**Hand-over note: visit to an arm-component supplier**

The customer supplies orthopaedic workshops, which build forearm sockets for people who have lost a hand. It wants a left myoelectric prosthetic hand with separately moving fingers that plugs into its wrist. It stocks and repairs what it sells.

- **Volume and cost:** 200 a year, at a works cost of about €3,500.
- **Grips:** pinch, key grip, fist and pointing.
- **Strength:** each digit lifts 0.6 kg at its tip. Straight index and middle fingers press with 8 N.
- **Speed:** 103°/s at the knuckle on 7.4 V.
- **Holding:** a grip stays closed without current. The wearer must sense its strength without looking.
- **Abuse:** a knock on the back of a finger must not break it. Leaning on a closed fist puts 300 N on the knuckles.
- **Size:** at most 210 mm long with the plug, 95 mm across the knuckles, and 550 g.
- **Supply:** 7.4 V nominal (6 to 8.4 V), 38 W at most. Battery, switch and two muscle electrodes are in the forearm.
- **Forearm socket (fixed):** bore for a 36 mm plug. Latching groove of 1.4 mm radius, 37.2 mm across, centred 5.9 mm from the floor. Twenty round teeth of 2.5 mm on a 31 mm circle, 1.5 mm high. Four-pole coaxial pin in the middle, stepped from 3 to 7.5 mm.
- **Wrist use:** the other hand turns it and takes it off. Ordinary turning must not release it.
- **Environment:** daily wear under a glove that keeps out dirt and splashes. ISO 22523 applies, including skin contact.
- **Repair:** the customer's bench exchanges a worn finger complete with whatever drives it.

We are a small precision-engineering firm with machining, sheet-metal, grinding and assembly departments. Our usual suppliers cast, forge, print in metal and plastics, mould plastics and rubber, heat-treat, plate, wind springs and populate circuit boards.

# The design

## Where six motors can go

Pinch, key grip, fist and pointing need four fingers that close separately, and a thumb that both swings and bends: six driven axes. The middle finger joints follow their knuckles. Driving them too would add four gearmotors of 15 g each, and their cost.

| Choice | Taken | Alternative | Why it loses |
|---|---|---|---|
| Finger drives | Inside each finger's first segment | Side by side in the palm | A drive is 48 mm long. The palm has 58 mm between wrist flange and little knuckle, so 10 mm remains for the thumb's 14 mm wide swing drive. A finger could not be exchanged with its drive |
| Last reduction | Worm, 20:1 | Spur or bevel gears | The motor would have to hold the load on current |
| Middle joint | Two sprung links | Rigid rod | A knock would go straight into pins and gear teeth |
| Position sensing | Counting motor current ripples | Encoders | Six more sensors and their wires |

All four finger tubes are alike, and the rubber tips set the finger lengths. This cuts set-ups and spares, which suits the cost aim.

## One drive, used six times

The gearmotor is 10 mm across and 33 mm long, with a 64:1 gearbox. The worm has one start, module 0.5 and a 6 mm pitch diameter.

- **Speed:** 345 rpm / 20 = 17.25 rpm, or 103.5°/s without load.
- **Stall torque:** 3.2 mN m × 64 × 0.73 × 20 × 0.3 = 0.90 N m. The continuous rating is 0.25 N m.
- **Holding:** the lead angle is atan(0.5/6) = 4.8°. At a friction coefficient of 0.1 the friction angle is 5.7°, so the worm holds. The margin is small and needs a vibration test.
- **Thrust:** 0.90 N m / 5 mm = 180 N. The gearbox must not see this, so the worm slides on the motor's flatted shaft. Its collar bears on a PTFE-lined flange, and a 2 mm cross pin passes the load to the tube.
- **Hinge:** two bronze bushes, each 5.1 mm long on a 3.5 mm pin, carry 180 / (2 × 3.5 × 5.1) = 5 MPa.

The sector is phosphor bronze, gashed hollow to wrap the hardened worm. There is no slip clutch. An open finger's heel rests on a pad on its bracket, so a push on the flat hand bypasses the teeth.

## A finger that folds when knocked

Two 0.8 mm nickel-titanium wires run from bracket to fingertip fork, one on each side, as a crossed linkage. A grip pulls them; a knock on the back of the finger bows them. At 115° of fold the strain is an estimated 2.4%. Spring steel would take a set there.

The coupling costs fingertip force. Near straight, the middle joint turns 1.35 times as fast as the knuckle. The middle finger's pad lies 79 mm from the knuckle and 33.5 mm from the middle joint, so the motor works against an arm of 79 + 1.35 × 33.5 = 124 mm.

| Load case | Torque needed | Available at stall, 7.4 V |
|---|---|---|
| 0.6 kg (5.9 N), middle finger | 0.73 N m | 0.90 N m |
| 8 N, middle finger | 0.99 N m | 0.90 N m |
| 0.6 kg, thumb bending, 54 mm | 0.32 N m | 0.90 N m |
| 0.6 kg, thumb swing, about 80 mm | 0.47 N m | 0.90 N m |

At 8 N the links carry 8 × 33.5 / 4.35 = 62 N, or 31 N per wire. In a stalled, fully closed fist they carry about two and a half times that.

The arm is too long for 8 N, and for 0.6 kg at 6 V. Before release, the links' pins on the bracket must move so that the middle joint starts at only 0.8 times the knuckle's speed, which makes the arm 79 + 0.8 × 33.5 = 106 mm. Pins 7.8 mm along the finger from the knuckle's axis and 3.5 mm toward its back, instead of 6 and 5.5 mm, would do that and still bend the middle joint by 112° in a full fist. But their eyes would reach 0.2 mm into the sleeve and brush the motor's lead, and in a pinch the index finger's middle joint would be 6° straighter. The room for eyes and lead, and the pinch, have to be worked out first. The model doesn't have this change yet: its pins still give the 124 mm arm.

## A palm with a hole for the thumb

The thumb swings through 90° in an opening in the palm, which interrupts the frame. The frame's floor is 2.8 mm thick. An 18.5 mm wide spine below it carries the load past the opening and makes the section 6.8 mm deep near the wrist.

The fingers sit on 1 mm of rubber, with metal spacers through it so that the screws stay tight. A ribbed nylon core supports the soft palm skin.

## A wrist that turns freely and releases reluctantly

The socket's groove calls for a ball latch. Twenty 2.8 mm balls stand 0.6 mm proud of a 36 mm cage, held out by the lands of a lock ring. Eight sprung balls hold the setting in 18° steps: 8 × 15.2 N × tan 53.1° × 10.8 mm = 1.75 N m before friction.

At the end of its range the hand carries the lock ring on by 9°, and the balls sink. If that click felt like the others, the hand could be dropped by accident. A sprung pin must therefore climb out of its groove first, which brings the torque to an estimated 4.1 N m.

## Materials and processes at 200 a year

| Pieces | Material | Process and what it asks |
|---|---|---|
| Frame, brackets, tubes, forks | Aluminium 7075-T6 | Milled, anodised; outlines and bores are cut while the block is solid, gaps afterwards. Steel would weigh 2.8 times as much |
| Worms | 16MnCr5 | Turned, broached, case-hardened, ground |
| Sectors | Phosphor bronze | Milled, gashed, run in with their worms |
| Hinge pins, ball cage, lock ring | Stainless steel 420 | Turned, hardened, ground |
| Tube caps | Acetal | Milled; insulates the motor terminals |
| Back shell, palm core | PA12 | Sintered; no tool to spread over 200 hands |
| Palm skin, sleeves, tips, thumb cover and boot | Silicone | Pressed; stretches off cores despite undercuts |

Gearmotors, thrust bushes, link wire, ball plungers, the coaxial socket and most screws are bought.

## Leads and feedback

Each motor has a two-wire lead that runs under the motor and out of the tube's side to its own plug. On the five drives that move, it also passes the hinge and a grommet. One 40 × 26 mm board carries six current-limited bridges. Six ripples a turn × 1,280 / 360 gives 21 counts per degree. A coin vibrator tells the wearer how hard the hand grips. Its three-way plug fits no motor socket.

## Building it and opening it again

Guide, worm and gearmotor slide into each tube as a cartridge. Finished fingers go on the bare frame, followed by palm, thumb, wrist, board and back shell.

A finger leaves with its drive after two screws and one plug. Reaching those screws with a straight driver means removing the shell, the palm, the board and the thumb's swing drive. Unless the driver is shorter than about 40 mm, the index, middle and ring fingers also need the wrist collar off.

## Check against the brief

| Target | Verdict |
|---|---|
| Four grips | Provided for by six separate axes; to be tested with wearers |
| 0.6 kg per digit | Met at 7.4 V: 0.73 N m at worst against 0.90. **Missed** by the middle finger at 6 V, where stall torque falls to 0.90 × 6 / 7.4 = 0.73 N m and leaves nothing to move with. With the 106 mm arm it would need 5.9 × 0.106 = 0.63 N m. The load exceeds the continuous rating, so the motor lifts briefly and the worm holds |
| 8 N fingertip | **Missed:** middle 0.90 / 0.124 = 7.3 N; index 0.90 / 0.113 = 7.9 N. The 106 mm arm would give the middle finger 0.90 / 0.106 = 8.5 N. Those 6% to spare hang on the worm's estimated efficiency of 0.3, so the force must be measured on a first finger. At 6 V it would be 0.73 / 0.106 = 6.9 N. Question to the customer: is that enough on a nearly empty battery? |
| 103°/s | **Missed** slightly: 345 rpm / 20 gives 103.5°/s at 7.4 V, but only without load. The motor's stall figures show this: 7.4 V × 1 A / 3.2 mN m = 2,310 rad/s, which is 345 rpm after the gearbox. Friction will take more than the 0.5% to spare, so the gearbox needs a lower ratio. That takes the same share from the fingertip force, which has only 6% to spare even with the 106 mm arm. Beyond that the drive needs less friction, as the 38 W leave no room for a stronger motor. Slower under heavy load, and by about a fifth at 6 V |
| Hold without current | To be tested under vibration |
| Sensing grip strength | Vibrator fitted; to be tested with wearers |
| Knock on a finger | To be tested, including wire life. On the first segment a knock bypasses the links and loads the sector's teeth (see below) |
| 300 N on the knuckles | To be tested; the frame is estimated at 200 MPa with 350 N |
| 210 mm long | Met: 185 mm |
| 95 mm across knuckles | Met: 84 mm over the screw heads |
| 550 g | To be weighed. My budget was 410 g; the pieces add up to an estimated 470 g |
| 38 W | To be tested; there is no real margin. Five stalled motors take 5 × 1 A × 7.4 V = 37 W, and on a full battery the bridges' 1 A limit holds them near that. Logic and vibrator add 0.2 A × 3.3 V = 0.7 W, plus the regulator's losses. A linear regulator would draw 0.2 A × 7.4 V = 1.5 W and make it 38.5 W, so a switching one is needed. As there is no power for a sixth stalled motor, the controller sets the thumb's swing before a grip closes |
| Forearm socket | Plug drawn to the given sizes; its tooth gaps have the teeth's own 2.5 mm, so their play must be set first; fit to be tested |
| No accidental release | To be tested: 4.1 N m against an estimated 2.3 N m for an ordinary click, both with friction. Wearers must also show that the other hand manages the release |
| Glove, ISO 22523 | To be tested; the joints have no seals and rely on the glove. Evidence that the silicone, nylon and metals suit skin contact is still to be obtained |
| Finger exchange | Met, but slow |
| €3,500 | Not costed. Common drives and tubes, ripple counting and sintered shells serve it |

The main weak spot is the sector. One tooth takes the full stall load, with an estimated 250 MPa at its root and 630 to 900 MPa on its flank. Without a clutch, a gross overload ruins it. Leaving the clutch out keeps the finger slim, and the sector can be replaced, but the brief wants no breakage, so this stays open. The load of a knock and the flank's wear have to be worked out before release; if the teeth can't bear them, a slip clutch or a stronger sector must go in.

design.py (build123d, millimetres) builds the pieces and their assembly, and ends with product, the parts list, where each made piece names the folder of its shop programs. Its other words: bodies: what moves as one, the first standing still; joins: how the copies of a body hold; joints: a tree, each at 0 in the pose drawn; holds_by: the pair that keeps a setting, or hand, or load; stops: copies that meet at the end of a range; loops: pins that close a linkage; couples: gears, screws, belts and cables; followers: pushed along until they touch; springs: their two ends; cables: drawn only; order: each copy with the way it comes from, and how far; show: about six seconds of the product at work; stands: false if it is held, hung or bolted down; mounted: what a wall, door or bench holds; yearly: how many are made in a year; spec: the ratings, loads, sizes and flows of such a product; drives: what moves each axis; tools: tool points with their payload. Part 1 of 3:

FILE: design.py
"""Myoelectric prosthetic left hand: six worm drives, four spring-linked fingers, an opposable thumb and a plug-in wrist."""

import functools
import math
from bisect import bisect
from itertools import accumulate

from build123d import *


# ---------------------------------------------------------------- sizes
PLAY = 0.04  # running fits; it comes off the shaft
PRESS = 0.02  # press fits; it goes on the shaft
STRETCH = 0.5  # of a rubber cover on its tube
LEAD_IN = 0.3
TAP_DRILL = {1.6: 1.25, 2: 1.6, 2.5: 2.05, 4: 3.3}
PITCH = {1.6: 0.35, 2: 0.4, 2.5: 0.45, 4: 0.7}
CLEAR = {1.6: 1.7, 2: 2.2, 2.2: 2.4, 2.5: 2.7}
LOBES = {"T5": 1.5, "T6": 1.75, "T8": 2.4}

# Fingers: x, y and z of the knuckle axis, and the angle by which each fans out
KNUCKLES = {"index": (-27.2, -74.5, 24, -7), "middle": (-5.5, -80.7, 25, -3.3), "ring": (16, -77.6, 25, 2.6), "little": (36.4, -66.2, 23, 7.5)}
KNUCKLE_RANGE, OVERRUN = 90, 1  # each digit meets its stop so far past its closed pose
MIDDLE_REST, MIDDLE_CLOSED = 12, 125  # bend of the middle joint, with the knuckle straight and closed

# Worm drive, one to each axis. Its origin is the hinge; x runs along the tube and z to the back of the finger
MODULE, TEETH, PRESSURE, BACKLASH = 0.5, 20, 25, 0.05
WORM_PITCH_D, WORM_X = 6, (-2.1, 1.7)  # the ends of its thread
WORM_LEAD = math.pi * MODULE
LEAD_ANGLE = math.degrees(math.atan(MODULE / WORM_PITCH_D))
AXIS_Z = (WORM_PITCH_D + MODULE * TEETH) / 2
THRUST_X = (-2.4, 3.95)  # the worm's thrust faces; a grip pushes it toward +x, and the rear face stays 0.3 clear of the tube's thread
WORM_NECK_D, THRUST_D, THRUST_T = 4.4, 6.5, 0.8  # the front collar bears on the flat of its bush: 13 MPa in a stall
JOURNAL_D, JOURNAL_REAR, JOURNAL_FRONT = 3, 1.9, 3.6
WORM_RELIEF_D, WORM_RELIEF_L, WORM_MOUTH = 2.1, 5.5, 0.15  # behind the broached length, and the lead-in for the shaft
SECTOR_W, SECTOR_BACK_H = 4, 6.4
GAPS, FIRST_GAP, GAP_ROOT_W, THROAT_D = 9, -27, 0.4, 9  # the sector's tooth gaps are hollow along their length, so that they wrap the worm
MOTOR_D, GEARBOX_L, MOTOR_L, MOTOR_X = 10, 16, 17, 8
SHAFT_D, SHAFT_FLAT, SHAFT_L = 2, 0.7, 7.5
TERMINAL_L, TERMINAL_Y = 1.2, 1.5
GEARBOX_RATIO = 64
END_PLAY = 0.02  # of the worm; the rear guide is screwed home and eased by 15 degrees to set it
REAR_GUIDE_D, REAR_GUIDE_PITCH, REAR_GUIDE_L, REAR_GUIDE_KEY_L = 5, 0.5, 3, 1
THRUST_BUSH_D, THRUST_BUSH_L, THRUST_FLANGE_D, THRUST_FLANGE_T = 4.5, 4, 7, 0.75  # wrapped flanged bush with a PTFE lining
THRUST_BEND_R, THRUST_MOUTH = 1, 0.5  # the flange's bend on the lined side, and the guide's chamfer for it
SKIRT_D, GUIDE_SLOT_W, THUMB_SKIRT_X = 7.2, 4.4, 2
THRUST_PIN_D, THRUST_PIN_L, THRUST_PIN_AT = 2, 10, (6.35, 4.4)  # spring pin ISO 8752 across tube and front guide, behind the links' eyes

# Motor tube and its cap
TUBE_W, KEEL, TUBE_REAR, TUBE_EDGE = 11.6, 1.4, -5.5, 1.5
TUBE_MID = AXIS_Z - KEEL / 2
TUBE_TOP, TUBE_BOTTOM = AXIS_Z + TUBE_W / 2, AXIS_Z - KEEL - TUBE_W / 2
FINGER_TUBE_END, THUMB_TUBE_END = 52, 47.5
HEEL_X, HEEL_DROP, HEEL_EDGE = 3, 1.3, 3.5
SWING_SHOULDER_W, SWING_RIB_L, SWING_RIB_H, SWING_HEEL_R = 14, 3, 0.7, 3  # the swing drive's tube is left square, with shoulders for the saddle and ribs for the clamp
BORE_FLOOR, WORM_ROOM_D = -2.7, 7.6  # the room is wide enough to leave no lips in the sector's slot
CHANNEL_D, CHANNEL_Z, CHANNEL_X = 8, 5.8, 12  # way for the motor's lead
WINDOW_L, WINDOW_W, WINDOW_Z = 6, 1.5, 2.5  # where the lead leaves
BELLY_W, LUG_R, BELLY_FOOT = 9, 3.5, (12.3, 3.2)
SLOT_W, SLOT_X, SLOT_Z, SLOT_R = 4.2, 7, 5, 1.5  # room for the sector; its round corners begin beyond the teeth's tips
STOP_Z = (-3.2, -4.4)  # where the spur on a tube's lug meets the back of its bracket
SET_SCREW_X, SET_SCREW_L = 10, 2
TOP_SCREW_HEAD, TOP_SCREW_L, TOP_SCREW_SUNK = 2.4, 2, 0.1
DOME_L, DOME_R = 5, 4
PLUG_D, FINGER_PLUG_L, THUMB_PLUG_L = MOTOR_D - PLAY, 7.5, 4.5
CAP_SCREW_X, CAP_SCREW_L, CAP_TAP_L, CAP_DRILL_L = THUMB_TUBE_END - THUMB_PLUG_L / 2, 4, 4, 5

# Hinge and knuckle bracket
PIN_D, PIN_HEAD_D, PIN_HEAD_H, PIN_TAP_L, PIN_DRILL_L = 3.5, 4.5, 0.6, 4.8, 6
PIN_RELIEF_D, PIN_RELIEF_L = 3.2, 0.5  # for the grinding wheel
BUSH_D, BUSH_L, BUSH_FLANGE_D = 4.5, 2.3, 5.2
CHEEK_IN, CHEEK_OUT = 7.4, 8.7
SIDE_PLAY = 0.1
BACK_IN, BACK_OUT, BRACKET_Z = -5.8, -9, (-4.5, 9.5)
NOSE_R, HEEL_R = 2.5, 4.5
HEEL_PAD_X, HEEL_PAD_Z, HEEL_PAD_R = TUBE_REAR - BACKLASH, 8, 4.2  # the open finger's heel meets this pad within the worm's backlash, so a push on the flat hand passes the teeth by
MOUNT_SCREWS_Z, MOUNT_SCREW_L, SECTOR_SCREW_L = (0, 6.5), 8, 12  # the lower screw goes on through the bracket into the sector
SECTOR_SCREW_TIP, SECTOR_HEAD_BORE = -2.5, 4  # 3.3 of thread in the sector and 0.77 to the hinge pin; the stack strays by 0.5 at most
THUMB_SECTOR_SCREW_L, THUMB_SECTOR_SCREW_X = 5, -8  # countersunk; the top of its head
SPACER_D, SPACER_HOLE = 3.2, 3.3  # screws that pass through rubber seat on spacers
MOUNT_FLANGE_D, MOUNT_FLANGE_T, COVER_FLANGE_D, COVER_FLANGE_T = 5, 0.8, 6, 0.3
LEAD_HOLE_D, LEAD_HOLE, PLUG_WAY_D = 2.5, (-4.8, -2), 4.2  # a finger's plug passes through the frame's wall
GROMMET_D, GROMMET_BORE = 2.8, 1.8  # squeezed into the lead's hole, it grips the wires

# Middle joint. The fork's origin is its pivot
PIVOT = (48, TUBE_MID)
LINK_ON_BRACKET, LINK_ON_FORK = (6, 5.5), (6, -3.5)
WIRE_D, LINK_BOW, LINK_STRAIGHT, WIRE_START = 0.8, 7, 5, 2.2  # bow: degrees at each end, toward the palm
EYE_R, EYE_T, EYE_TAIL, EYE_TAIL_W = 2.2, 1.5, 4.9, 1.8
LINK_Y = (TUBE_W / 2 + CHEEK_IN) / 2
LINK_PIN_D, LINK_RIM_D, LINK_SPIGOT_D = 3, 3.5, 2.5  # the journal, the countersunk rim that keeps the eye on it, and the spigot in the cheek
LINK_HEAD_D, LINK_HEAD_H = 3.8, 0.6  # a dark, low head stands on the fork's plain cheek
LINK_THREAD, LINK_SCREW_L = 1.6, 2.5
PIVOT_D, PIVOT_HEAD_D, PIVOT_HEAD_H, PIVOT_THREAD_L = 2.5, 4.4, 0.6, 3.8
KEY, KEY_L = 1.5, 1.2  # hexagon socket of the pivot screws and the hinge pins
NUT_D, NUT_L, NUT_KNURL = 4, 8, 0.08  # knurled and pressed across the cap, it takes both pivot screws
HEAD_SUNK, HEAD_ROOM = 0.4, 0.2  # the heads of the pivot screws lie in counterbores
HEAD_Y = CHEEK_OUT - HEAD_SUNK + SIDE_PLAY
RELIEF_D, RELIEF_L = 1.4, 1.3  # behind its M2 thread
PIVOT_BUSH_D, PIVOT_FLANGE_D = 3.5, 4.2
EAR_R, LINK_EAR_R = 2.8, 2.4
BRIDGE_X, FORK_FACE, FORK_TAPER_X, FORK_FACE_W, FORK_CORNER = 10, 14.2, 7.6, 15, 2
BRIDGE_Z, FORK_NOTCH, FORK_NOTCH_R = (-4.2, 3), (10.6, -4.3), 2.1
HUMP_X, HUMP_Z, HUMP_R = 12.2, 5.9, 5
WIPER_X, WIPER_LIP, WIPER_HORN, WIPER_R = 9.4, 3.9, 8.2, 4
SPIGOT_W, SPIGOT_H, SPIGOT_L, SPIGOT_R = 9, 4.6, 2.4, 1.5  # clocks the rubber tip
CORE_Z, CORE_SHANK_D, CORE_SHANK_L, CORE_D, BARB_D, BARB_L = -0.4, 2.5, 5, 3.2, 4.6, 1.6
LONG_CORE_L, SHORT_CORE_L = 13, 5.5
TIP_ENDS = {"index": 35, "middle": 39.5, "ring": 35, "little": 26.5}
NAIL_L, NAIL_RAMP, NAIL_Z = 10.3, 2.2, (4.1, 0.9)
SLEEVE_X, SLEEVE_W, SLEEVE_Z, SLEEVE_MID = (12.5, 41.5), 16.8, (-1.4, 14.8), 5.5
SLEEVE_RELIEF = [(42, 8), (37.5, 3.5), (36, -2)]  # lets the fork fold under
LINK_WAY_W, LINK_WAY_Z = 14.6, (1.5, 7.2)  # between the sleeve's skirts; the skirts' hems and the ways' roofs
WAIST_W, WAIST_X, SLEEVE_WEB = 11.2, (12.5, 36), 0.5  # flats on the tube locate the sleeve, and let its webs pass inside the links
LINK_FLAT_X = (TUBE_REAR, 11.5)  # flats as deep as the waist's; the knuckle's link pins and eyes clear them when the worm pushes the tube sideways onto a bush's flange
SLEEVE_LEAD_H = 2  # groove for the lead

# Thumb
SWING_AXIS, SWING_RANGE = (-19, -21, 18), 90
THUMB_HINGE, THUMB_YAW, THUMB_ROLL = (-32, -2, 0), 12, 15.5  # on the platform
THUMB_POSE, THUMB_RANGE = 52, (15, 75)
THUMB_FORK_R, THUMB_FORK_EDGE = 8.2, 1  # the fork shares a finger's pin and bushes, and so its width
WASHER_D, WASHER_T, RECESS_D, RECESS_NOSE, RECESS_NOSE_R, RECESS_ANGLE = 7.4, 0.4, 7.8, 4, 1, 130
FORK_SCREW_Y, FORK_SCREW_Z, FORK_SCREW_L, FORK_SCREW_HEAD, FORK_LEAD = 4.8, 1, 6, 4.5, (-3.2, -4.8)
NECK_W, NECK_H, NECK_ROOT = 11.5, 14, -8
NECK_WAIST, NECK_WAIST_R = -12, 5  # the flank toward the fingers stays slim so far, and leaves the boot a wall over its edges
# Rows: x along, y from and to, z from and to, fullness, height of the widest line
THUMB_ROWS = [(2, -7.5, 7.5, -3.5, 14.3, 2.5, 6.5), (10, -8.5, 8.5, -3.8, 14.6, 2.5, 6.5), (17, -8.7, 8.7, -3.4, 15, 2.4, 6.5), (25, -9, 9, -2.4, 16.4, 2.3, 6.5),
              (31, -9, 9, -2, 16, 2.3, 6.5), (43, -8.8, 8.8, -3.6, 14.9, (2.5, 2.4), 6.5), (52, -8, 8, -2.6, 14.2, 2.4, 7), (59, -6.4, 6.4, 0.4, 13.6, 2.4, 8),
              (63, -4.4, 4.4, 4, 13.2, 2.3, 9), (64.5, -2.2, 2.2, 7.2, 12.4, 2.2, 9.8)]
THUMB_COVER_START, THUMB_COVER_CLEAR = 7.5, 8.6
BOOT_ROWS = [(-24, -10, 12, -15.5, 12, 3.5, 0), (-19, -10, 11, -11.5, 10.8, 3.5, 0), (-15, -9.6, 10, -9.6, 9.6, 4, 0), (-12, -9, 9, -8.9, 8.9, 5, 0), (-8.3, -8.8, 8.8, -8.4, 8.4, 8, 0)]
BOOT_STRETCH, TONGUE_W, TONGUE = 0.7, 20, [(-11, -8.4, 1.2), (-0.5, -8.6, 0.8)]  # the tongue covers the swing drive's gears

# Palm. Rows run from the wrist toward the fingers
SKIN = 1.8
PALM_ROWS = [(2.5, -24, 21.5, 9.5, 46.6, 2.9, 27), (3.6, -26.4, 24, 8, 48, 2.9, 27), (6.5, -28.6, 27.5, 7, 49.2, 2.9, 27), (15, -30.3, 36.5, 7, 49.4, (2.4, 3), 27),
             (24, -31.3, 39.2, 7, 49, (2.5, 3.2), 27), (37, -32.8, 42.6, 9, 48, (2.9, 4), 27), (48, -33.8, 44.7, 11, 46.8, (3.6, 5), 27),
             (59, -35.2, 46.3, 12, 45.5, (4.5, 6), 27), (70, -38.5, 49, 14.1, 44.4, (5, 6), 27), (84, -41, 51, 14.1, 43.2, (5, 6), 27)]
VALLEYS = [(-13.5, -17.4), (1.1, 4.2), (20.5, 26.5)]  # x of each valley between the knuckle ridges, at the two stations below
VALLEY_AT, VALLEY_START, VALLEY_DEPTH, VALLEY_W = (58, 78), 44, 2.2, 5.5
SEAM = [(-22.8, 1), (-23.5, -12), (-24, -26), (-24.3, -38), (-26.2, -47), (-29.8, -55), (-32.2, -61), (-31.6, -67.5), (-28, -72.7), (-23.5, -76), (-16.5, -79), (-4, -80),
        (5.6, -79.6), (15.6, -76.8), (25.8, -73.5), (35, -67.3), (41.3, -60.5), (43, -53), (40.8, -44.5), (35.4, -32), (30, -21.5), (25.2, -13), (23.6, 1)]
SEAM_Z, SEAM_GAP, LIP_R = 31, 0.2, 0.8
HEM_T, HEM_X, HEM_Y = 1, 33, (-59, -48.3)  # beside the little finger the shell's skirt is backed to this thickness, as far as the palm core
HEM_EDGE = [(HEM_Y[0], 39.4), (-52.4, 35.3, 4), (HEM_Y[1], 35.7), (HEM_Y[1], 37.6), (-38, 39.3), (-29, 39.6)]  # y and z of its blunt lower edge, which steps up behind the palm cover
COVER_FRONT = [(-42, -49), (-33, -55), (-24, -63), (-6, -69.5), (15, -66.5), (34, -54.5), (44, -47), (53, -42)]
WINDOW_X, WINDOW_Y, WINDOW_TOP, WINDOW_R = -5, (-35.4, -8.4), 33, 3  # the thumb swings in it
WEB_TIPS, WEB_Z, NOTCH_W, NOTCH_X = [(-16.3, -81.5), (5.4, -83), (26, -76)], 38, 13.4, -6.4
SHELL_SCREWS, SHELL_BOSS_D, SHELL_PILOT, SHELL_SCREW_L = [(-23, -51), (33, -45), (20.2, -12)], 5.5, 1.7, 13
POST_D, POST_SEAT, POST_GRIP, POST_BORE = 9, 1.8, 1.6, 6.2  # the seat is squeezed to the grip
SHELL_PILOT_L, APRON_GAP = 9.5, 0.3
PALM_CORE_T, PALM_LAP, PALM_CLEAR = 1.2, 1.5, 0.3  # the stiff core under the skin; its rim laps under the back shell
PALM_CORE_PLAN, PALM_RIBS_Y = [(-40, -8.5), (-40, -44), (-6, -59), (15, -59), (26, -48), (50, -48), (50, -8.5)], (-21, -38)

# Frame
FLOOR_Z, WALL_TOP, WALL_T, INSIDE_R, SEAT_HALF = (16, SWING_AXIS[2] + TUBE_BOTTOM), 35, 3.8, 2.6, 11.2
SPINE_X, SPINE_STEPS = (-4.5, 14), [(-34, 12), (-46, 14.2)]  # under the floor, from the wrist: y of each step's end, and its z
MOUNT_T, MOUNT_GAP = 1, 0.9  # the fingers' elastic mounts of 45 Shore A, free and squeezed
FLANGE_Y, FLANGE_LEFT, FLANGE_RIGHT, FLANGE_TOP, FLANGE_TAP_L, FLANGE_DRILL_L = (-8.2, -4.5), -13.5, 17, 41, 4.7, 6
PILOT_BORE_L = 5  # the wrist's bore goes on past the flange and takes off the saddle's fillet, which would end in a knife edge beside the leads
DRIVER_D, DRIVER_L = 4, 7  # holes in the flange through which a straight driver reaches the ring finger's screws
FLOOR_RIGHT, FLOOR_LEFT = [(37, -47), (32, -32), (24, -13), (19.5, FLANGE_Y[1])], [(SPINE_X[0], FLANGE_Y[0]), (SPINE_X[0], -35.6), (-22.5, -35.6), (-27.5, -54)]
SADDLE_X, SADDLE_L, SADDLE_W, CLAMP_GAP, CLAMP_T, CLAMP_SCREW_Y, CLAMP_SCREW_L, CLAMP_TAP_L = 7, 8, 24, 0.3, 4, 9, 10, 6.7
CLAMP_DRILL_L = 8
BOARD_AT, BOARD_L, BOARD_W, BOARD_T, BOARD_R = (0.5, -48.2, 22), 40, 26, 1, 2
BOARD_HOLES, BOARD_POST_D, BOARD_SCREW_L = [(-17, 10), (17, 3.5), (-17, -3)], 5, 5
MOTOR_SOCKETS = {"index": (-10.5, -10.4), "middle": (-3.5, -10.4), "ring": (3.5, -10.4), "little": (10.5, -10.4), "thumb": (-10.5, 10.4), "swing": (-3.5, 10.4)}
WRIST_SOCKET, VIBRATOR_SOCKET = (10, 9.7), (16.2, -3.5)
VIBRATOR_AT, VIBRATOR_D, VIBRATOR_H, VIBRATOR_SEAT = (24, -32), 10, 2.7, 0.8

# Quick-disconnect wrist. Its pieces are drawn along z, which is the hand's y
WRIST_Z, WRIST_POSE = 28, -4.5
COLLAR_D, COLLAR_Y, STEP_D, STEP_Y = 40, (-2.3, 3.5), 39, 7.2
COLLAR_NECK_D, PILOT_D, PILOT_L, COLLAR_BORE = 34, 16, 2, 13
WRIST_OPENING_D = COLLAR_NECK_D + 2 * SEAM_GAP
RING_D, RING_BORE, RING_END, RING_EDGE = 36.4, 33, 9.85, 0.2
CAGE_D, CAGE_BORE, CAGE_Y, CAGE_EDGE = 36, 31.9, (9.95, 17.4), 0.6
HUB_D, HUB_END, HUB_THREAD, HUB_PITCH, HUB_RELIEF_D, HUB_RELIEF_L = 28.7, 13.2, 14, 0.5, 13.2, 1.3
CAGE_WEB, CAGE_RECESS, CAGE_HUB_D = (HUB_END + PLAY, 14.8), 23, 17
SPLINE_D, SPLINE_L, SPLINE_GAP_D = 31, 1.5, 2.5  # inner teeth in the cage's end, one to each ball, which the forearm's toothed ring enters
BALLS, BALL_D, BALL_CIRCLE, BALL_Y, POCKET_D = 20, 2.8, 34.4, 11.5, 3
CLICK = 360 / BALLS
LOCK_TURN = CLICK / 2  # at the end of its range the hand carries the lock ring on by so much, and comes off
WRIST_RANGE = (-9 * CLICK, 10 * CLICK - LOCK_TURN)
LOCK_D, LOCK_Y, BALL_SINK, HOLLOW_D = 31.5, (9.25, 13.1), 0.65, 4  # the balls stand on the lock ring's lands, and sink into the hollows between them
LOCK_FOOT_D, LOCK_FOOT_T, LOCK_SEAT = 32.8, 0.5, 9.2  # the ring's foot rests on an unbroken land of the collar, outside the lug's track
LUG_CIRCLE, LUG_L, LUG_W, LUG_H, LUG_WAY = 30.3, 2.6, 1.1, 1.35, 1.5  # the lock ring's lugs, and the width and depth of their grooves
SPRING_D, SPRING_WIRE, SPRING_COILS, SPRING_FREE, SPRING_L, SPRING_WAY = 2, 0.35, 12, 9.4, 8, 2.1  # turns the lock ring back with 9 to 3.4 N
WRIST_NUT_D, NUT_HOLES, NUT_HOLE_CIRCLE, NUT_HOLE_D, NUT_HOLE_L = 22, 4, 18, 2, 1.6  # the wrist's bearing, with holes for a pin key
BOLT_CIRCLE, WRIST_SCREW_Y, WRIST_SCREW_L, WRIST_HEAD_BORE = 25.6, 3.7, 12, 4.8
PLUNGER_D, PLUNGER_L, PLUNGER_BALL, PLUNGER_STROKE, PLUNGER_TAP_L, PLUNGER_WAY = 4, 9, 2.5, 0.8, 7, 4.4
DETENTS, DETENT_CIRCLE, DETENT_HOLE, DETENT_DEPTH = 8, 21.6, 2, 0.7  # pressed in by 0.26, 15.2 N each on a flank of 53 degrees: 1.8 N m, and 2.3 with friction
# The release pin runs free in a greased groove of the cage as far as the last working click. To go on, it must climb the groove's end: 1.8 N m more with friction, 4.1 in all
RELEASE_R, RELEASE_ANGLE, RELEASE_LIFT, RELEASE_CONE, RELEASE_GROOVE_W = 12.9, 90, 0.7, 60, 1.6
RELEASE_D, RELEASE_TIP_D, RELEASE_HEAD_H, RELEASE_BORE, RELEASE_SEAT = 2, 0.7, 0.8, 4.5, 5.8
RELEASE_SPRING_D, RELEASE_WIRE, RELEASE_COILS, RELEASE_FREE = 4.3, 0.85, 6.5, 11.9  # 48 to 62 N; it stands on the frame
PLUNGER_BALL_Y = CAGE_WEB[0] - math.sqrt(PLUNGER_BALL ** 2 - DETENT_HOLE ** 2) / 2
COAX_D, COAX_Y, COAX_FLANGE_D, COAX_FLANGE_T = 10, (5, 17), 12.5, 1.2  # four-pole socket for the forearm's coaxial plug
TAG_CIRCLE, TAG_L = 6, 1.5
WRIST_WIRES, WRIST_PITCH = ("red",) * 3 + ("white", "blue") + ("black",) * 3, 2  # plus, the two electrodes and minus, one wire to each contact of the plug

SIDES = (-1, 1)
UP, DOWN = (Align.CENTER, Align.CENTER, Align.MIN), (Align.CENTER, Align.CENTER, Align.MAX)
ALONG_X = Plane((0, 0, AXIS_Z), x_dir=(0, 1, 0), z_dir=(1, 0, 0))  # on the motor's axis
ALONG_PALM = Plane((0, 0, 0), x_dir=(0, -1, 0), z_dir=(0, 0, 1))
ON_WRIST = Plane((0, 0, WRIST_Z), x_dir=(1, 0, 0), z_dir=(0, 1, 0))


# ---------------------------------------------------------------- outlines and lofts
def belt(*wheels):
    """The outline that a belt takes counter-clockwise round circles (x, y, r): r = 0 is a corner, r < 0 a hollow."""
    runs = []
    for (x0, y0, r0), (x1, y1, r1) in zip(wheels, wheels[1:] + wheels[:1]):
        way = Vector(x1 - x0, y1 - y0)
        out = way.normalized().rotate(Axis.Z, -math.degrees(math.acos((r0 - r1) / way.length)))
        runs.append((Vector(x0, y0) + out * r0, Vector(x1, y1) + out * r1))
    edges = []
    for (a, b), (c, _) in zip(runs, runs[1:] + runs[:1]):
        edges.append(Edge.make_line(a, b))
        if (c - b).length > 1e-6:
            edges.append(Edge.make_tangent_arc(b, b - a, c))
    return Face(Wire(edges))


def corners(*points):
    """A counter-clockwise polygon whose corners (x, y) or (x, y, r) are sharp or rounded."""
    wheels = []
    for before, here, after in zip(points[-1:] + points[:-1], points, points[1:] + points[:1]):
        corner, r = Vector(*here[:2]), (*here, 0)[2]
        a, b = (Vector(*before[:2]) - corner).normalized(), (Vector(*after[:2]) - corner).normalized()
        centre = corner + (a + b).normalized() * (r / math.sin(math.radians(a.get_angle(b)) / 2))
        wheels.append((centre.X, centre.Y, math.copysign(r, b.cross(a).Z)))
    return belt(*wheels)


def section(x, y0, y1, z0, z1, n, mid, count, relief):
    """The outline across X at x: y0 to y1 wide at height mid, z0 to z1 high; n is 2 for an ellipse and 6 for nearly a square; relief(x, y) sinks the top."""
    y, half, edges = (y0 + y1) / 2, (y1 - y0) / 2, []
    for high, power in zip((z1 - mid, z0 - mid), n):
        turns = [k * math.pi / 800 for k in range(801)]
        fine = [Vector(x, y + half * math.copysign(abs(math.cos(t)) ** (2 / power), math.cos(t)), mid + high * round(math.sin(t), 12) ** (2 / power)) for t in turns]
        run = [0, *accumulate((b - a).length for a, b in zip(fine, fine[1:]))]
        spots = [(bisect(run, s := run[-1] * k / count) - 1, s) for k in range(1, count)]
        points = [fine[i] + (fine[i + 1] - fine[i]) * ((s - run[i]) / (run[i + 1] - run[i])) for i, s in spots]
        if relief and high > 0:
            points = [p - Vector(0, 0, relief(x, p.Y)) for p in points]
        ways = [Vector(0, 0, math.copysign(run[-1] / count, way * high)) for way in (1, -1)]
        edges.append(Edge.make_spline([fine[0], *points, fine[-1]], ways, parameters=list(range(count + 1)), scale=False))
    return Wire(edges)


def even(rows, count=24):
    """Rows at even steps, on curves that pass through the given ones and never overshoot them."""
    flat = [(*r[:5], *(r[5] if isinstance(r[5], tuple) else (r[5], r[5])), r[6]) for r in rows]
    steps = [math.hypot(b[0] - a[0], max(abs(v - u) for u, v in zip(a[1:5], b[1:5]))) for a, b in zip(flat, flat[1:])]
    rates = [[(v - u) / h for u, v in zip(a, b)] for a, b, h in zip(flat, flat[1:], steps)]
    slopes = [rates[0], *([2 * p * q / (p + q) if p * q > 0 else 0 for p, q in zip(a, b)] for a, b in zip(rates, rates[1:])), rates[-1]]
    out = []
    for i in range(count):
        s, k = i * sum(steps) / (count - 1), 0
        while k < len(steps) - 1 and s > steps[k]:
            s, k = s - steps[k], k + 1
        t, h = s / steps[k], steps[k]
        r = [(1 + 2 * t) * (1 - t) ** 2 * a + t * (1 - t) ** 2 * h * p + t * t * (3 - 2 * t) * b + t * t * (t - 1) * h * q for a, b, p, q in zip(flat[k], flat[k + 1], slopes[k], slopes[k + 1])]
        out.append((*r[:5], (r[5], r[6]), r[7]))
    return out


def body(rows, at=Plane.XY, count=12, relief=None, stations=24):
    """A smooth solid along X through rows."""
    return Solid.make_loft([at * section(*r, count, relief) for r in even(rows, stations)])


def turned(*points):
    """A half section for a revolve about Z, from (diameter, z) pairs."""
    return Plane.XZ * Face(Wire.make_polygon([(d / 2, z) for d, z in points]))


def leaning(point, angle):
    """A point (x, z) after its piece has bent by angle toward the palm."""
    moved = Vector(*point).rotate(Axis.Z, -angle)
    return moved.X, moved.Y


# ---------------------------------------------------------------- places
FINGER = {name: Pos(x, y, z) * Rot(0, 0, fan - 90) for name, (x, y, z, fan) in KNUCKLES.items()}
ON_TUBE = Pos(PIVOT[0], 0, PIVOT[1]) * Rot(0, MIDDLE_REST, 0)
SWING = Pos(SWING_AXIS)
ON_PLATFORM = Pos(THUMB_HINGE) * Rot(0, 0, 180 + THUMB_YAW) * Rot(90 - THUMB_ROLL, 0, 0)
THUMB_FORK = SWING * ON_PLATFORM
THUMB = THUMB_FORK * Rot(0, THUMB_POSE, 0)
TUBES = {**FINGER, "swing": SWING, "thumb": THUMB}
BRACKETS = {**FINGER, "swing": SWING, "thumb": THUMB_FORK}
WORM_TURN = {**dict.fromkeys(TUBES, 0), "thumb": THUMB_POSE * TEETH}
WRIST = ON_WRIST.location
LINK_END = Vector(*PIVOT) + Vector(*leaning(LINK_ON_FORK, MIDDLE_REST))
LINK_CHORD = LINK_END - Vector(*LINK_ON_BRACKET)
LINK_RADIUS = (LINK_CHORD.length / 2 - LINK_STRAIGHT * math.cos(math.radians(LINK_BOW))) / math.sin(math.radians(LINK_BOW))
LINK_SLOPE = math.degrees(math.atan2(LINK_CHORD.Y, LINK_CHORD.X))
SEAT_X = BACK_OUT - MOUNT_GAP  # the frame's face behind each bracket


def at(place, x=0, y=0, z=0):
    return list((place * Pos(x, y, z)).position)


def way(place, x=0, y=0, z=0):
    return list((place * Pos(x, y, z)).position - place.position)


def across(x, y, z, side):
    """A place whose z points out of that side of a finger."""
    return Pos(x, side * y, z) * Rot(-90 * side, 0, 0)


def knuckle_line(x, forward, recessed, forward_r=0, recessed_r=0):
    """A stepped line in plan, x along each finger. Each step is so wide, and so rounded, on the side where that finger stands forward or is recessed."""
    out, back, end = (forward, forward_r), (recessed, recessed_r), (CHEEK_OUT, 0)
    sides = {"index": (end, back), "middle": (out, out), "ring": (back, out), "little": (back, end)}
    return [(*at(FINGER[name], x, side * half)[:2], r) for name, both in sides.items() for side, (half, r) in zip(SIDES, both)]


# ---------------------------------------------------------------- worm drive
def tube_section(less=0, drop=0):
    return belt((0, AXIS_Z - KEEL, (TUBE_W - less) / 2), (0, AXIS_Z - drop, (TUBE_W - less) / 2))


def belly_outline():
    return belt((0, 0, LUG_R), (*BELLY_FOOT, 0), (BELLY_FOOT[0], TUBE_MID, 0), (-LUG_R, TUBE_MID, 0))


def sector_slot():
    return corners((2 * TUBE_REAR, -SLOT_W / 2), (SLOT_X, -SLOT_W / 2, SLOT_R), (SLOT_X, SLOT_W / 2, SLOT_R), (2 * TUBE_REAR, SLOT_W / 2))


def spur_outline(closed):
    """A spur on the lug, whose end lies flat on the bracket's back just past the closed pose."""
    near, far = (leaning((BACK_IN, z), -closed - OVERRUN) for z in STOP_Z)
    return belt((0, 0, LUG_R), (*near, 0), (*far, 0), (SLOT_X - SLOT_R, 0, 0))


def belly(closed):
    """It holds the lugs; the spur is on the side away from the lead."""
    with BuildPart() as lugs:
        with BuildSketch(Plane.XZ):
            add(belly_outline())
        extrude(amount=BELLY_W / 2, both=True)
        with BuildSketch(Plane.XZ):
            add(spur_outline(closed))
        extrude(amount=-BELLY_W / 2)
    return lugs.part


def tube_form(end, drop=0, edge=TUBE_EDGE, closed=KNUCKLE_RANGE):
    """The outside of a tube; its back sinks by drop toward the heel."""
    start = HEEL_X if drop else TUBE_REAR
    with BuildPart() as tube:
        with BuildSketch(Plane.YZ.offset(start)) as full:
            add(tube_section())
        extrude(amount=end - start)
        if drop:
            loft([Plane.YZ.offset(TUBE_REAR) * tube_section(drop=drop), full.sketch.face()], ruled=True)
        fillet(tube.faces().sort_by(Axis.X)[0].edges(), edge)
        add(belly(closed))
    return tube.part


def thumb_tube_form(end):
    return tube_form(end, HEEL_DROP, HEEL_EDGE, THUMB_RANGE[1])


SWING_SEAT = tuple(SADDLE_X - SWING_AXIS[0] + side * SADDLE_L / 2 for side in SIDES)  # the saddle's place along the tube


def swing_side(end, relieved=False):
    """The square tube seen along its hinge; its flanks are relieved for the bushes' flanges."""
    (start, stop), rib, clear = SWING_SEAT, TUBE_TOP + SWING_RIB_H, BUSH_FLANGE_D / 2 + 0.4
    heel = [(TUBE_REAR, clear), (LUG_R, clear, SWING_HEEL_R)] if relieved else [(TUBE_REAR, TUBE_BOTTOM), (0, -LUG_R)]
    return corners(*heel, (2 * LUG_R, TUBE_BOTTOM), (end, TUBE_BOTTOM), (end, TUBE_TOP), (stop + 2 * SWING_RIB_L, TUBE_TOP, SWING_HEEL_R), (stop + SWING_RIB_L, rib), (start - SWING_RIB_L, rib),
                   (start - 2 * SWING_RIB_L, TUBE_TOP, SWING_HEEL_R), (TUBE_REAR, TUBE_TOP, SWING_HEEL_R))


def swing_shoulder():
    return Pos(SWING_SEAT[0], TUBE_BOTTOM) * Rectangle(SWING_RIB_L, TUBE_TOP + SWING_RIB_H - TUBE_BOTTOM, align=(Align.MAX, Align.MIN))


def clamp_groove():
    return Pos(sum(SWING_SEAT) / 2, 0) * Rectangle(SADDLE_L + 2 * SIDE_PLAY, 2 * SADDLE_W)


def swing_tube_form(end):
    """Its shoulders stop on the saddle's posts, and the clamp lies in a groove and bears down its square sides."""
    outlines = ((swing_side(end), BELLY_W), (swing_side(end, relieved=True), TUBE_W), (swing_shoulder(), SWING_SHOULDER_W))
    groove = clamp_groove()
    with BuildPart() as tube:
        for outline, width in outlines:
            with BuildSketch(Plane.XZ):
                add(outline)
            extrude(amount=width / 2, both=True)
        add(belly(SWING_RANGE))
        with BuildSketch(Plane.XY.offset(TUBE_TOP)):
            add(groove)
        extrude(amount=SWING_RIB_H, mode=Mode.SUBTRACT)
    return tube.part


GUIDE_FACE = THRUST_X[1] + THRUST_FLANGE_T
# Each tube: its form and end, the floor on which its front guide stands, x of the screws in its back, and its cross bores {name: (diameter, x, z)}
HINGE_BORE = {"bushes' seat": (BUSH_D, 0, 0)}
FINGER_TUBE = (tube_form, FINGER_TUBE_END, BORE_FLOOR, [0], {**HINGE_BORE, "pivot's bore": (PIVOT_D, *PIVOT)})
SWING_TUBE = (swing_tube_form, THUMB_TUBE_END, BORE_FLOOR, [0, CAP_SCREW_X], HINGE_BORE)
THUMB_TUBE = (thumb_tube_form, THUMB_TUBE_END, THUMB_SKIRT_X, [CAP_SCREW_X], HINGE_BORE)


def motor_tube(form, end, floor, screws, bores):
    outside = form(end)
    with BuildPart() as tube:
        add(outside)
        for size, start in ((MOTOR_D, floor), (WORM_ROOM_D, BORE_FLOOR), (REAR_GUIDE_D, TUBE_REAR)):  # seat of the 10 mm gearmotor (H7), the worm's room, the rear guide's thread
            with BuildSketch(ALONG_X.offset(start)):
                Circle(size / 2)
            extrude(amount=end - start, mode=Mode.SUBTRACT)
        with Locations(ALONG_X.offset(end - LEAD_IN)):
            Cone(MOTOR_D / 2, MOTOR_D / 2 + LEAD_IN, LEAD_IN, align=UP, mode=Mode.SUBTRACT)
        with BuildSketch(Plane.YZ.offset(CHANNEL_X)):
            with Locations((0, CHANNEL_Z)):
                Circle(CHANNEL_D / 2)
        extrude(amount=end, mode=Mode.SUBTRACT)
        with BuildSketch(Plane.XZ):
            with Locations((CHANNEL_X + WINDOW_L / 2, WINDOW_Z)):
                SlotOverall(WINDOW_L, WINDOW_W)
        extrude(amount=TUBE_W, mode=Mode.SUBTRACT)
        with BuildSketch(Plane.XY.offset(SLOT_Z)):
            add(sector_slot())
        extrude(amount=-2 * TUBE_W, mode=Mode.SUBTRACT)
        with BuildSketch(Plane.XZ):
            for size, x, z in (*bores.values(), (THRUST_PIN_D, *THRUST_PIN_AT)):
                with Locations((x, z)):
                    Circle(size / 2)
        extrude(amount=TUBE_W, both=True, mode=Mode.SUBTRACT)
        with Locations(*[(x, 0, TUBE_TOP - TOP_SCREW_SUNK) for x in screws]):
            CounterSinkHole(CLEAR[1.6] / 2, TOP_SCREW_HEAD / 2, depth=TUBE_W / 2, counter_sink_angle=90)
        with Locations((SET_SCREW_X, 0, AXIS_Z)):
            Cylinder(2 / 2, TUBE_W, align=DOWN, mode=Mode.SUBTRACT)
    return tube.part


TUBE_FLATS = {"links": LINK_FLAT_X, "sleeve": WAIST_X}


def flat_outline(start, stop):
    return Pos((start + stop) / 2, TUBE_MID) * Rectangle(stop - start, 1.5 * TUBE_W)


def make_motor_tube():
    plain, flats = motor_tube(*FINGER_TUBE), [flat_outline(*ends) for ends in TUBE_FLATS.values()]
    with BuildPart() as tube:
        add(plain)
        for side in SIDES:
            with BuildSketch(Plane.XZ.offset(side * WAIST_W / 2)):
                add(flats)
            extrude(amount=side * TUBE_W, mode=Mode.SUBTRACT)
    return tube.part


def make_swing_tube():
    return motor_tube(*SWING_TUBE)


def make_thumb_tube():
    return motor_tube(*THUMB_TUBE)


def tube_cap(plug_l):
    """Its origin is the end of the tube, on the hinge's level."""
    with BuildPart() as cap:
        with BuildSketch(Plane.YZ):
            add(tube_section())
        extrude(amount=DOME_L)
        fillet(cap.faces().sort_by(Axis.X)[-1].edges(), DOME_R)
        with BuildSketch(ALONG_X):
            Circle(PLUG_D / 2)
        extrude(amount=-plug_l)
        chamfer(cap.faces().sort_by(Axis.X)[0].edges(), LEAD_IN)
    return cap.part


def make_finger_cap():
    with BuildPart() as cap:
        add(tube_cap(FINGER_PLUG_L))
        with BuildSketch(Plane.XZ):
            with Locations((PIVOT[0] - FINGER_TUBE_END, PIVOT[1])):
                Circle(NUT_D / 2)
        extrude(amount=TUBE_W, both=True, mode=Mode.SUBTRACT)
    return cap.part


def make_thumb_cap():
    with BuildPart() as cap:
        add(tube_cap(THUMB_PLUG_L))
        with Locations((CAP_SCREW_X - THUMB_TUBE_END, 0, AXIS_Z + PLUG_D / 2)):
            Hole(1.6 / 2, CAP_TAP_L)
            Hole(TAP_DRILL[1.6] / 2, CAP_DRILL_L)
    return cap.part


def shaft_section(play=0):
    r, flat = (SHAFT_D - play) / 2, SHAFT_FLAT - play / 2
    half = math.sqrt(r * r - flat * flat)
    return Face(Wire([Edge.make_three_point_arc((flat, half), (-r, 0), (flat, -half)), Edge.make_line((flat, -half), (flat, half))]))


WORM_D, WORM_ROOT_D = WORM_PITCH_D + 2 * MODULE, WORM_PITCH_D - 2.5 * MODULE
WORM_FACES = (THRUST_X[0] + END_PLAY / 2, THRUST_X[1] - END_PLAY / 2)
WORM_ENDS = (THRUST_X[0] - JOURNAL_REAR, THRUST_X[1] + JOURNAL_FRONT)
WORM_REAR, WORM_FRONT = ([(JOURNAL_D - PLAY - LEAD_IN, end), (JOURNAL_D - PLAY, end - side * LEAD_IN), (JOURNAL_D - PLAY, face), (collar, face)]
                         for side, end, face, collar in zip(SIDES, WORM_ENDS, WORM_FACES, (WORM_NECK_D, THRUST_D)))
THRUST_BACK = THRUST_X[1] - THRUST_T


def worm_gap(diameter):
    return WORM_LEAD / 2 + (diameter - WORM_PITCH_D) * math.tan(math.radians(PRESSURE))


def make_worm():
    """One start, right hand. It is driven by the flat in its bore and is free to slide on it."""
    tip_r, root_r, gap, (rear, front) = WORM_D / 2, WORM_ROOT_D / 2, lambda r: worm_gap(2 * r) / 2, WORM_ENDS
    groove = Plane.XZ * Face(Wire.make_polygon([(root_r, -gap(root_r)), (tip_r + 0.1, -gap(tip_r + 0.1)), (tip_r + 0.1, gap(tip_r + 0.1)), (root_r, gap(root_r))]))
    turn = Solid.sweep(groove, Wire([Edge.make_helix(WORM_LEAD, WORM_LEAD, root_r)]), is_frenet=True)
    with BuildPart() as worm:
        with Locations((0, 0, WORM_X[0])):
            Cylinder(tip_r, WORM_X[1] - WORM_X[0], rotation=(0, 0, 45), align=UP)
        for k in range(-2, 2):
            add(Pos(0, 0, k * WORM_LEAD) * turn, mode=Mode.SUBTRACT)
        add(solid_of([*WORM_REAR, (WORM_NECK_D, THRUST_BACK), (THRUST_D, THRUST_BACK), *WORM_FRONT[::-1]]))
        with Locations((0, 0, rear)):
            Cylinder(WORM_RELIEF_D / 2, WORM_RELIEF_L, align=UP, mode=Mode.SUBTRACT)
        with BuildSketch():
            add(shaft_section())
        extrude(amount=front, mode=Mode.SUBTRACT)
        with Locations((0, 0, front)):
            Cone(SHAFT_FLAT, SHAFT_D / 2 + WORM_MOUTH, SHAFT_D / 2 + WORM_MOUTH - SHAFT_FLAT, align=DOWN, mode=Mode.SUBTRACT)
    return worm.part


SECTOR_R, GAP_ROOT_R = MODULE * (TEETH / 2 + 1), MODULE * (TEETH / 2 - 1.2)
GAP_PLACES = [Rot(0, 0, FIRST_GAP + k * 360 / TEETH) * Rot(-LEAD_ANGLE, 0, 0) for k in range(GAPS)]


def gap_flank(r):
    """The point at radius r on the involute flank of a gap that lies along x."""
    pitch_r = MODULE * TEETH / 2
    involute = lambda radius: math.tan(a := math.acos(pitch_r * math.cos(math.radians(PRESSURE)) / radius)) - a
    half = (WORM_LEAD / 2 + BACKLASH) / 2 / pitch_r - involute(pitch_r) + involute(r)
    return r * math.cos(half), r * math.sin(half)


def sector_outline():
    return belt((BACK_IN, -SECTOR_BACK_H / 2, 0), (0, 0, SECTOR_R), (BACK_IN, SECTOR_BACK_H / 2, 0))


def tooth_gap():
    """Its section follows the throat's arc across the sector."""
    upper = [(GAP_ROOT_R, GAP_ROOT_W / 2), *[gap_flank(GAP_ROOT_R + height * MODULE) for height in (0.4, 1.4, 2.4)]]
    lower = [(x, -y) for x, y in upper]
    outline = Wire([Edge.make_line(lower[0], upper[0]), Edge.make_line(*upper[:2]), Edge.make_three_point_arc(*upper[1:]), Edge.make_line(upper[3], lower[3]),
                    Edge.make_three_point_arc(*lower[:0:-1]), Edge.make_line(*lower[1::-1])])
    stations = [k * SECTOR_W / 5 for k in range(-3, 4)]
    return Solid.make_loft([Pos(THROAT_D / 2 - math.sqrt(THROAT_D ** 2 / 4 - z * z), 0, z) * outline for z in stations])


def make_sector():
    """Part of a throated bronze worm wheel; a screw draws its flat back onto the bracket."""
    # In a stall one tooth bears 250 MPa at its root, against a yield of 500, and 630 to 900 MPa along its run-in flank. There is no clutch: an overloaded tooth bends
    # until its neighbour shares the load, and the two hold about 6 N m, which is 80 N on a half-closed fingertip. An open finger rests on its heel instead
    outline, gap = sector_outline(), tooth_gap()
    with BuildPart() as sector:
        extrude(outline, amount=SECTOR_W / 2, both=True)
        add([place * gap for place in GAP_PLACES], mode=Mode.SUBTRACT)
        Hole(PIN_D / 2)
        with BuildSketch(Plane.YZ):
            Circle(2 / 2)
        extrude(amount=BACK_IN, mode=Mode.SUBTRACT)
    return sector.part


REAR_GUIDE_END = THRUST_X[0] - REAR_GUIDE_L
REAR_GUIDE = [(REAR_GUIDE_D - 2 * LEAD_IN, THRUST_X[0]), (REAR_GUIDE_D, THRUST_X[0] - LEAD_IN), (REAR_GUIDE_D, REAR_GUIDE_END + LEAD_IN), (REAR_GUIDE_D - 2 * LEAD_IN, REAR_GUIDE_END)]
THRUST_PIN_ON_GUIDE = (THRUST_PIN_AT[1] - AXIS_Z, THRUST_PIN_AT[0])  # its y and z


def guide_profile(floor):
    return [(MOTOR_D - PLAY / 2 - 2 * LEAD_IN, floor), (MOTOR_D - PLAY / 2, floor + 2 * LEAD_IN), (MOTOR_D - PLAY / 2, MOTOR_X)]


def guide_slot():
    return corners((-GUIDE_SLOT_W / 2, -MOTOR_D), (GUIDE_SLOT_W / 2, -MOTOR_D), (GUIDE_SLOT_W / 2, -1, SLOT_R), (-GUIDE_SLOT_W / 2, -1, SLOT_R))

def slotted_guide(floor):
    """Takes the worm's thrust in a grip, on its bush's flange, and hands it to the tube by the cross pin in its groove. Its skirt stands on floor, and is slotted for the sector."""
    with BuildPart() as guide:
        add(solid_of(guide_profile(floor), THRUST_BUSH_D))
        with BuildSketch(Plane.XY.offset(GUIDE_FACE)):
            Circle(SKIRT_D / 2)
            add(guide_slot())
        extrude(amount=floor - GUIDE_FACE, mode=Mode.SUBTRACT)
        with Locations((0, 0, GUIDE_FACE)):
            Cone(THRUST_BUSH_D / 2 + THRUST_MOUTH, THRUST_BUSH_D / 2, THRUST_MOUTH, align=UP, mode=Mode.SUBTRACT)
        with BuildSketch(Plane.YZ):
            add(belt((*THRUST_PIN_ON_GUIDE, THRUST_PIN_D / 2), (-MOTOR_D, THRUST_PIN_ON_GUIDE[1], THRUST_PIN_D / 2)))
        extrude(amount=MOTOR_D, both=True, mode=Mode.SUBTRACT)
    return guide.part


def make_front_guide():
    """Its skirt reaches round the worm, and a screw through the tube's back clocks it for the cross pin."""
    with BuildPart() as guide:
        add(slotted_guide(BORE_FLOOR))
        with BuildSketch(Plane.XZ):
            Circle(1.6 / 2)
        extrude(amount=-MOTOR_D, mode=Mode.SUBTRACT)
    return guide.part


def make_thumb_guide():
    """The thumb's heel has room for a short skirt only; a blade through the sector's slot clocks it for the cross pin."""
    return slotted_guide(THUMB_SKIRT_X)


def make_rear_guide():
    """Takes the worm's thrust when the digit opens. It is screwed into the heel last, by a key in its bore, and sets the end play."""
    with BuildPart() as guide:
        add(solid_of(REAR_GUIDE, JOURNAL_D))
        with BuildSketch(Plane.XY.offset(REAR_GUIDE_END)):
            RegularPolygon((JOURNAL_D + PLAY) / 2, 6, major_radius=False)
        extrude(amount=REAR_GUIDE_KEY_L, mode=Mode.SUBTRACT)
    return guide.part


def bush_profile(d, length, flange_d, flange_l):
    """The underside of its flange lies on z = 0."""
    return [(d + PRESS - 0.15, -length), (d + PRESS, LEAD_IN - length), (d + PRESS, 0), (flange_d, 0), (flange_d, flange_l)]


def solid_of(profile, bore=0):
    """A turned piece, from its outside as (diameter, z) pairs."""
    with BuildPart() as piece:
        revolve(turned((bore, profile[0][1]), *profile, (bore, profile[-1][1])), Axis.Z)
    return piece.part


HINGE_BUSH = bush_profile(BUSH_D, BUSH_L, BUSH_FLANGE_D, CHEEK_IN - SIDE_PLAY - BELLY_W / 2)
PIN_L = 2 * CHEEK_OUT + SIDE_PLAY  # its screw seats on its end, and leaves the cheeks free
PIN_SHANK = [(PIN_D - PLAY - LEAD_IN, -PIN_L), (PIN_D - PLAY, LEAD_IN - PIN_L), (PIN_D - PLAY, -PIN_RELIEF_L)]
PIN_HEAD = [(PIN_HEAD_D, 0), (PIN_HEAD_D, PIN_HEAD_H - 0.2), (PIN_HEAD_D - 0.4, PIN_HEAD_H)]


def make_hinge_bush():
    return solid_of(HINGE_BUSH, PIN_D)


def make_hinge_pin():
    with BuildPart() as pin:
        add(solid_of([*PIN_SHANK, (PIN_RELIEF_D, -PIN_RELIEF_L), (PIN_RELIEF_D, 0), *PIN_HEAD]))
        with BuildSketch(Plane.XY.offset(PIN_HEAD_H)):
            RegularPolygon(KEY / 2, 6, major_radius=False)
        extrude(amount=-KEY_L, mode=Mode.SUBTRACT)
        with Locations((0, 0, -PIN_L)):
            Cylinder(2 / 2, PIN_TAP_L, align=UP, mode=Mode.SUBTRACT)
            Cylinder(TAP_DRILL[2] / 2, PIN_DRILL_L, align=UP, mode=Mode.SUBTRACT)
    return pin.part


def clevis(lead_hole):
    """The solids to cut from a piece to open it into two cheeks, with the hole for the sector's screw, the pin's bore and a way for the lead."""
    return [Solid.make_box(30, 2 * CHEEK_IN, 30, Plane((BACK_IN, -CHEEK_IN, -15))),
            Solid.make_cylinder(CLEAR[2] / 2, 30, Plane.ZY), Solid.make_cylinder(PIN_D / 2, 30, Plane.XZ.offset(-15)), Solid.make_cylinder(LEAD_HOLE_D / 2, 30, lead_hole)]


def head_seats(*heads):
    """Counterbores in both cheeks, for heads (diameter, x, z)."""
    return [across(x, CHEEK_OUT - HEAD_SUNK, z, side) * Solid.make_cylinder((size + HEAD_ROOM) / 2, HEAD_SUNK) for size, x, z in heads for side in SIDES]


FORK_HEADS = [(PIVOT_HEAD_D, 0, 0)]


def bracket_outline():
    return belt((BACK_OUT, BRACKET_Z[0], 0), (0, 0, HEEL_R), (*LINK_ON_BRACKET, NOSE_R), (-2, BRACKET_Z[1] - 4, 4), (BACK_OUT, BRACKET_Z[1], 0))


def sector_seat():
    """The bracket's back below the heel's pad, seen from the finger."""
    return corners((-CHEEK_IN, -2 * HEEL_PAD_Z), (CHEEK_IN, -2 * HEEL_PAD_Z), (CHEEK_IN, HEEL_PAD_Z, HEEL_PAD_R), (-CHEEK_IN, HEEL_PAD_Z, HEEL_PAD_R))


def make_knuckle_bracket():
    with BuildPart() as bracket:
        with BuildSketch(Plane.XZ):
            add(bracket_outline())
            with Locations(LINK_ON_BRACKET):
                Circle(LINK_SPIGOT_D / 2, mode=Mode.SUBTRACT)
        extrude(amount=CHEEK_OUT, both=True)
        add(clevis(Plane((BACK_OUT, *LEAD_HOLE), z_dir=(1, 0, 0))), mode=Mode.SUBTRACT)
        with BuildSketch(Plane.YZ.offset(BACK_IN)):
            Rectangle(2 * CHEEK_IN, BRACKET_Z[1], align=(Align.CENTER, Align.MIN))
            add(sector_seat(), mode=Mode.SUBTRACT)
        extrude(amount=HEEL_PAD_X - BACK_IN)
        with BuildSketch(Plane.YZ.offset(BACK_OUT)):
            with Locations((0, MOUNT_SCREWS_Z[1])):
                Circle(2 / 2)
        extrude(amount=-BACK_OUT, mode=Mode.SUBTRACT)
    return bracket.part


# ---------------------------------------------------------------- middle joint and fingertips
EYE_SINK_D = LINK_RIM_D + SIDE_PLAY


def eye_outline():
    return belt((0, 0, EYE_R), (EYE_TAIL, -EYE_TAIL_W / 2, 0), (EYE_TAIL, EYE_TAIL_W / 2, 0))


def make_link_eye():
    """It is the link's bearing, in line with the wire: greased nickel silver on a stainless pin, 25 MPa at the edge in a stalled fist. Its tail is crimped on the wire."""
    with BuildPart() as eye:
        with BuildSketch():
            add(eye_outline())
        extrude(amount=EYE_T / 2, both=True)
        with Locations(Plane.YX.offset(EYE_T / 2)):
            CounterSinkHole(LINK_PIN_D / 2, EYE_SINK_D / 2, counter_sink_angle=90)
        with BuildSketch(Plane.YZ.offset(WIRE_START)):
            Circle(WIRE_D / 2)
        extrude(amount=EYE_TAIL, mode=Mode.SUBTRACT)
    return eye.part


def make_link_wire():
    """It starts in the knuckle's eye along x. A grip pulls its bow flatter; a push on the nail bows it out through the sleeve's open underside."""
    with BuildPart() as wire:
        with BuildLine(Plane.XZ):
            first = Line((WIRE_START, 0), (LINK_STRAIGHT, 0))
            bow = CenterArc((LINK_STRAIGHT, LINK_RADIUS), LINK_RADIUS, -90, 2 * LINK_BOW)
            Line(bow @ 1, bow @ 1 + (bow % 1) * first.length)
        with BuildSketch(Plane.YZ.offset(WIRE_START)):
            Circle(WIRE_D / 2)
        sweep()
    return wire.part


LINK_SHOULDER, LINK_PIN_TOP, LINK_SPIGOT = CHEEK_IN - LINK_Y, CHEEK_OUT - SIDE_PLAY - LINK_Y, LINK_SPIGOT_D - PLAY / 2
LINK_PIN = [(LINK_SPIGOT - LEAD_IN, LINK_PIN_TOP), (LINK_SPIGOT, LINK_PIN_TOP - LEAD_IN), (LINK_SPIGOT, LINK_SHOULDER), (LINK_PIN_D - PLAY, LINK_SHOULDER),
            (LINK_PIN_D - PLAY, (LINK_RIM_D - LINK_PIN_D + PLAY - EYE_T) / 2), (LINK_RIM_D, -EYE_T / 2)]


def make_link_pin():
    """The middle of its eye is z = 0. A screw from outside draws its shoulder tight on the cheek, so nothing turns in the aluminium."""
    return solid_of(LINK_PIN, LINK_THREAD)


PIVOT_BUSH = bush_profile(PIVOT_BUSH_D, CHEEK_OUT - HEAD_SUNK - CHEEK_IN, PIVOT_FLANGE_D, CHEEK_IN - SIDE_PLAY - TUBE_W / 2)
PIVOT_SHOULDER_L = HEAD_Y - NUT_L / 2
PIVOT_L = PIVOT_SHOULDER_L + PIVOT_THREAD_L
PIVOT_THREAD = [(RELIEF_D, -PIVOT_L), (2, LEAD_IN - PIVOT_L)]
PIVOT_RELIEF = [(2, -PIVOT_SHOULDER_L - RELIEF_L), (RELIEF_D, -PIVOT_SHOULDER_L - RELIEF_L), (RELIEF_D, -PIVOT_SHOULDER_L)]
PIVOT_SHOULDER = [(PIVOT_D - PLAY, -PIVOT_SHOULDER_L), (PIVOT_D - PLAY, 0), (PIVOT_HEAD_D, 0)]
PIVOT_DOME = [(PIVOT_HEAD_D, 0.25), (PIVOT_HEAD_D - 1.6, PIVOT_HEAD_H)]


def make_pivot_bush():
    return solid_of(PIVOT_BUSH, PIVOT_D)


def make_pivot_screw():
    """Its shoulder bears in the tube's wall and seats on the nut. The two screws and their nut make one axle, which also pins the cap."""
    with BuildPart() as screw:
        add(solid_of([*PIVOT_THREAD, *PIVOT_RELIEF, *PIVOT_SHOULDER, *PIVOT_DOME]))
        with BuildSketch(Plane.XY.offset(PIVOT_HEAD_H)):
            RegularPolygon(KEY / 2, 6, major_radius=False)
        extrude(amount=-KEY_L, mode=Mode.SUBTRACT)
    return screw.part


PIVOT_NUT = [(NUT_D - LEAD_IN, -NUT_L / 2), (NUT_D + NUT_KNURL, LEAD_IN - NUT_L / 2), (NUT_D + NUT_KNURL, NUT_L / 2)]


def make_pivot_nut():
    return solid_of(PIVOT_NUT, 2)


FORK_END = FORK_FACE + SPIGOT_L


def fork_side():
    return belt((0, 0, EAR_R), (*LINK_ON_FORK, LINK_EAR_R), (*FORK_NOTCH, -FORK_NOTCH_R), (HUMP_X + 0.6, BRIDGE_Z[0], 0), (FORK_END, BRIDGE_Z[0], 0),
                (FORK_END, HUMP_Z, 0), (HUMP_X, HUMP_Z, 0), (HUMP_X - FORK_NOTCH_R, BRIDGE_Z[1] + FORK_NOTCH_R, -FORK_NOTCH_R))


def fork_plan():
    half = [(-EAR_R, CHEEK_OUT), (FORK_TAPER_X, CHEEK_OUT), (FORK_FACE, FORK_FACE_W / 2), (FORK_END, FORK_FACE_W / 2)]
    return corners(*[(x, -y) for x, y in half], *half[::-1])


def fork_gap():
    return corners((-2 * EAR_R, -CHEEK_IN), (BRIDGE_X, -CHEEK_IN, FORK_CORNER), (BRIDGE_X, CHEEK_IN, FORK_CORNER), (-2 * EAR_R, CHEEK_IN))


def hump_section():
    half = FORK_FACE_W / 2 - 0.2
    return corners((-half, BRIDGE_Z[1]), (half, BRIDGE_Z[1]), (half - 2, HUMP_Z, HUMP_R), (2 - half, HUMP_Z, HUMP_R))


def spigot_section():
    w, h = SPIGOT_W / 2, SPIGOT_H / 2
    return corners(*[(x * w, CORE_Z + z * h, SPIGOT_R) for x, z in ((-1, -1), (1, -1), (1, 1), (-1, 1))])
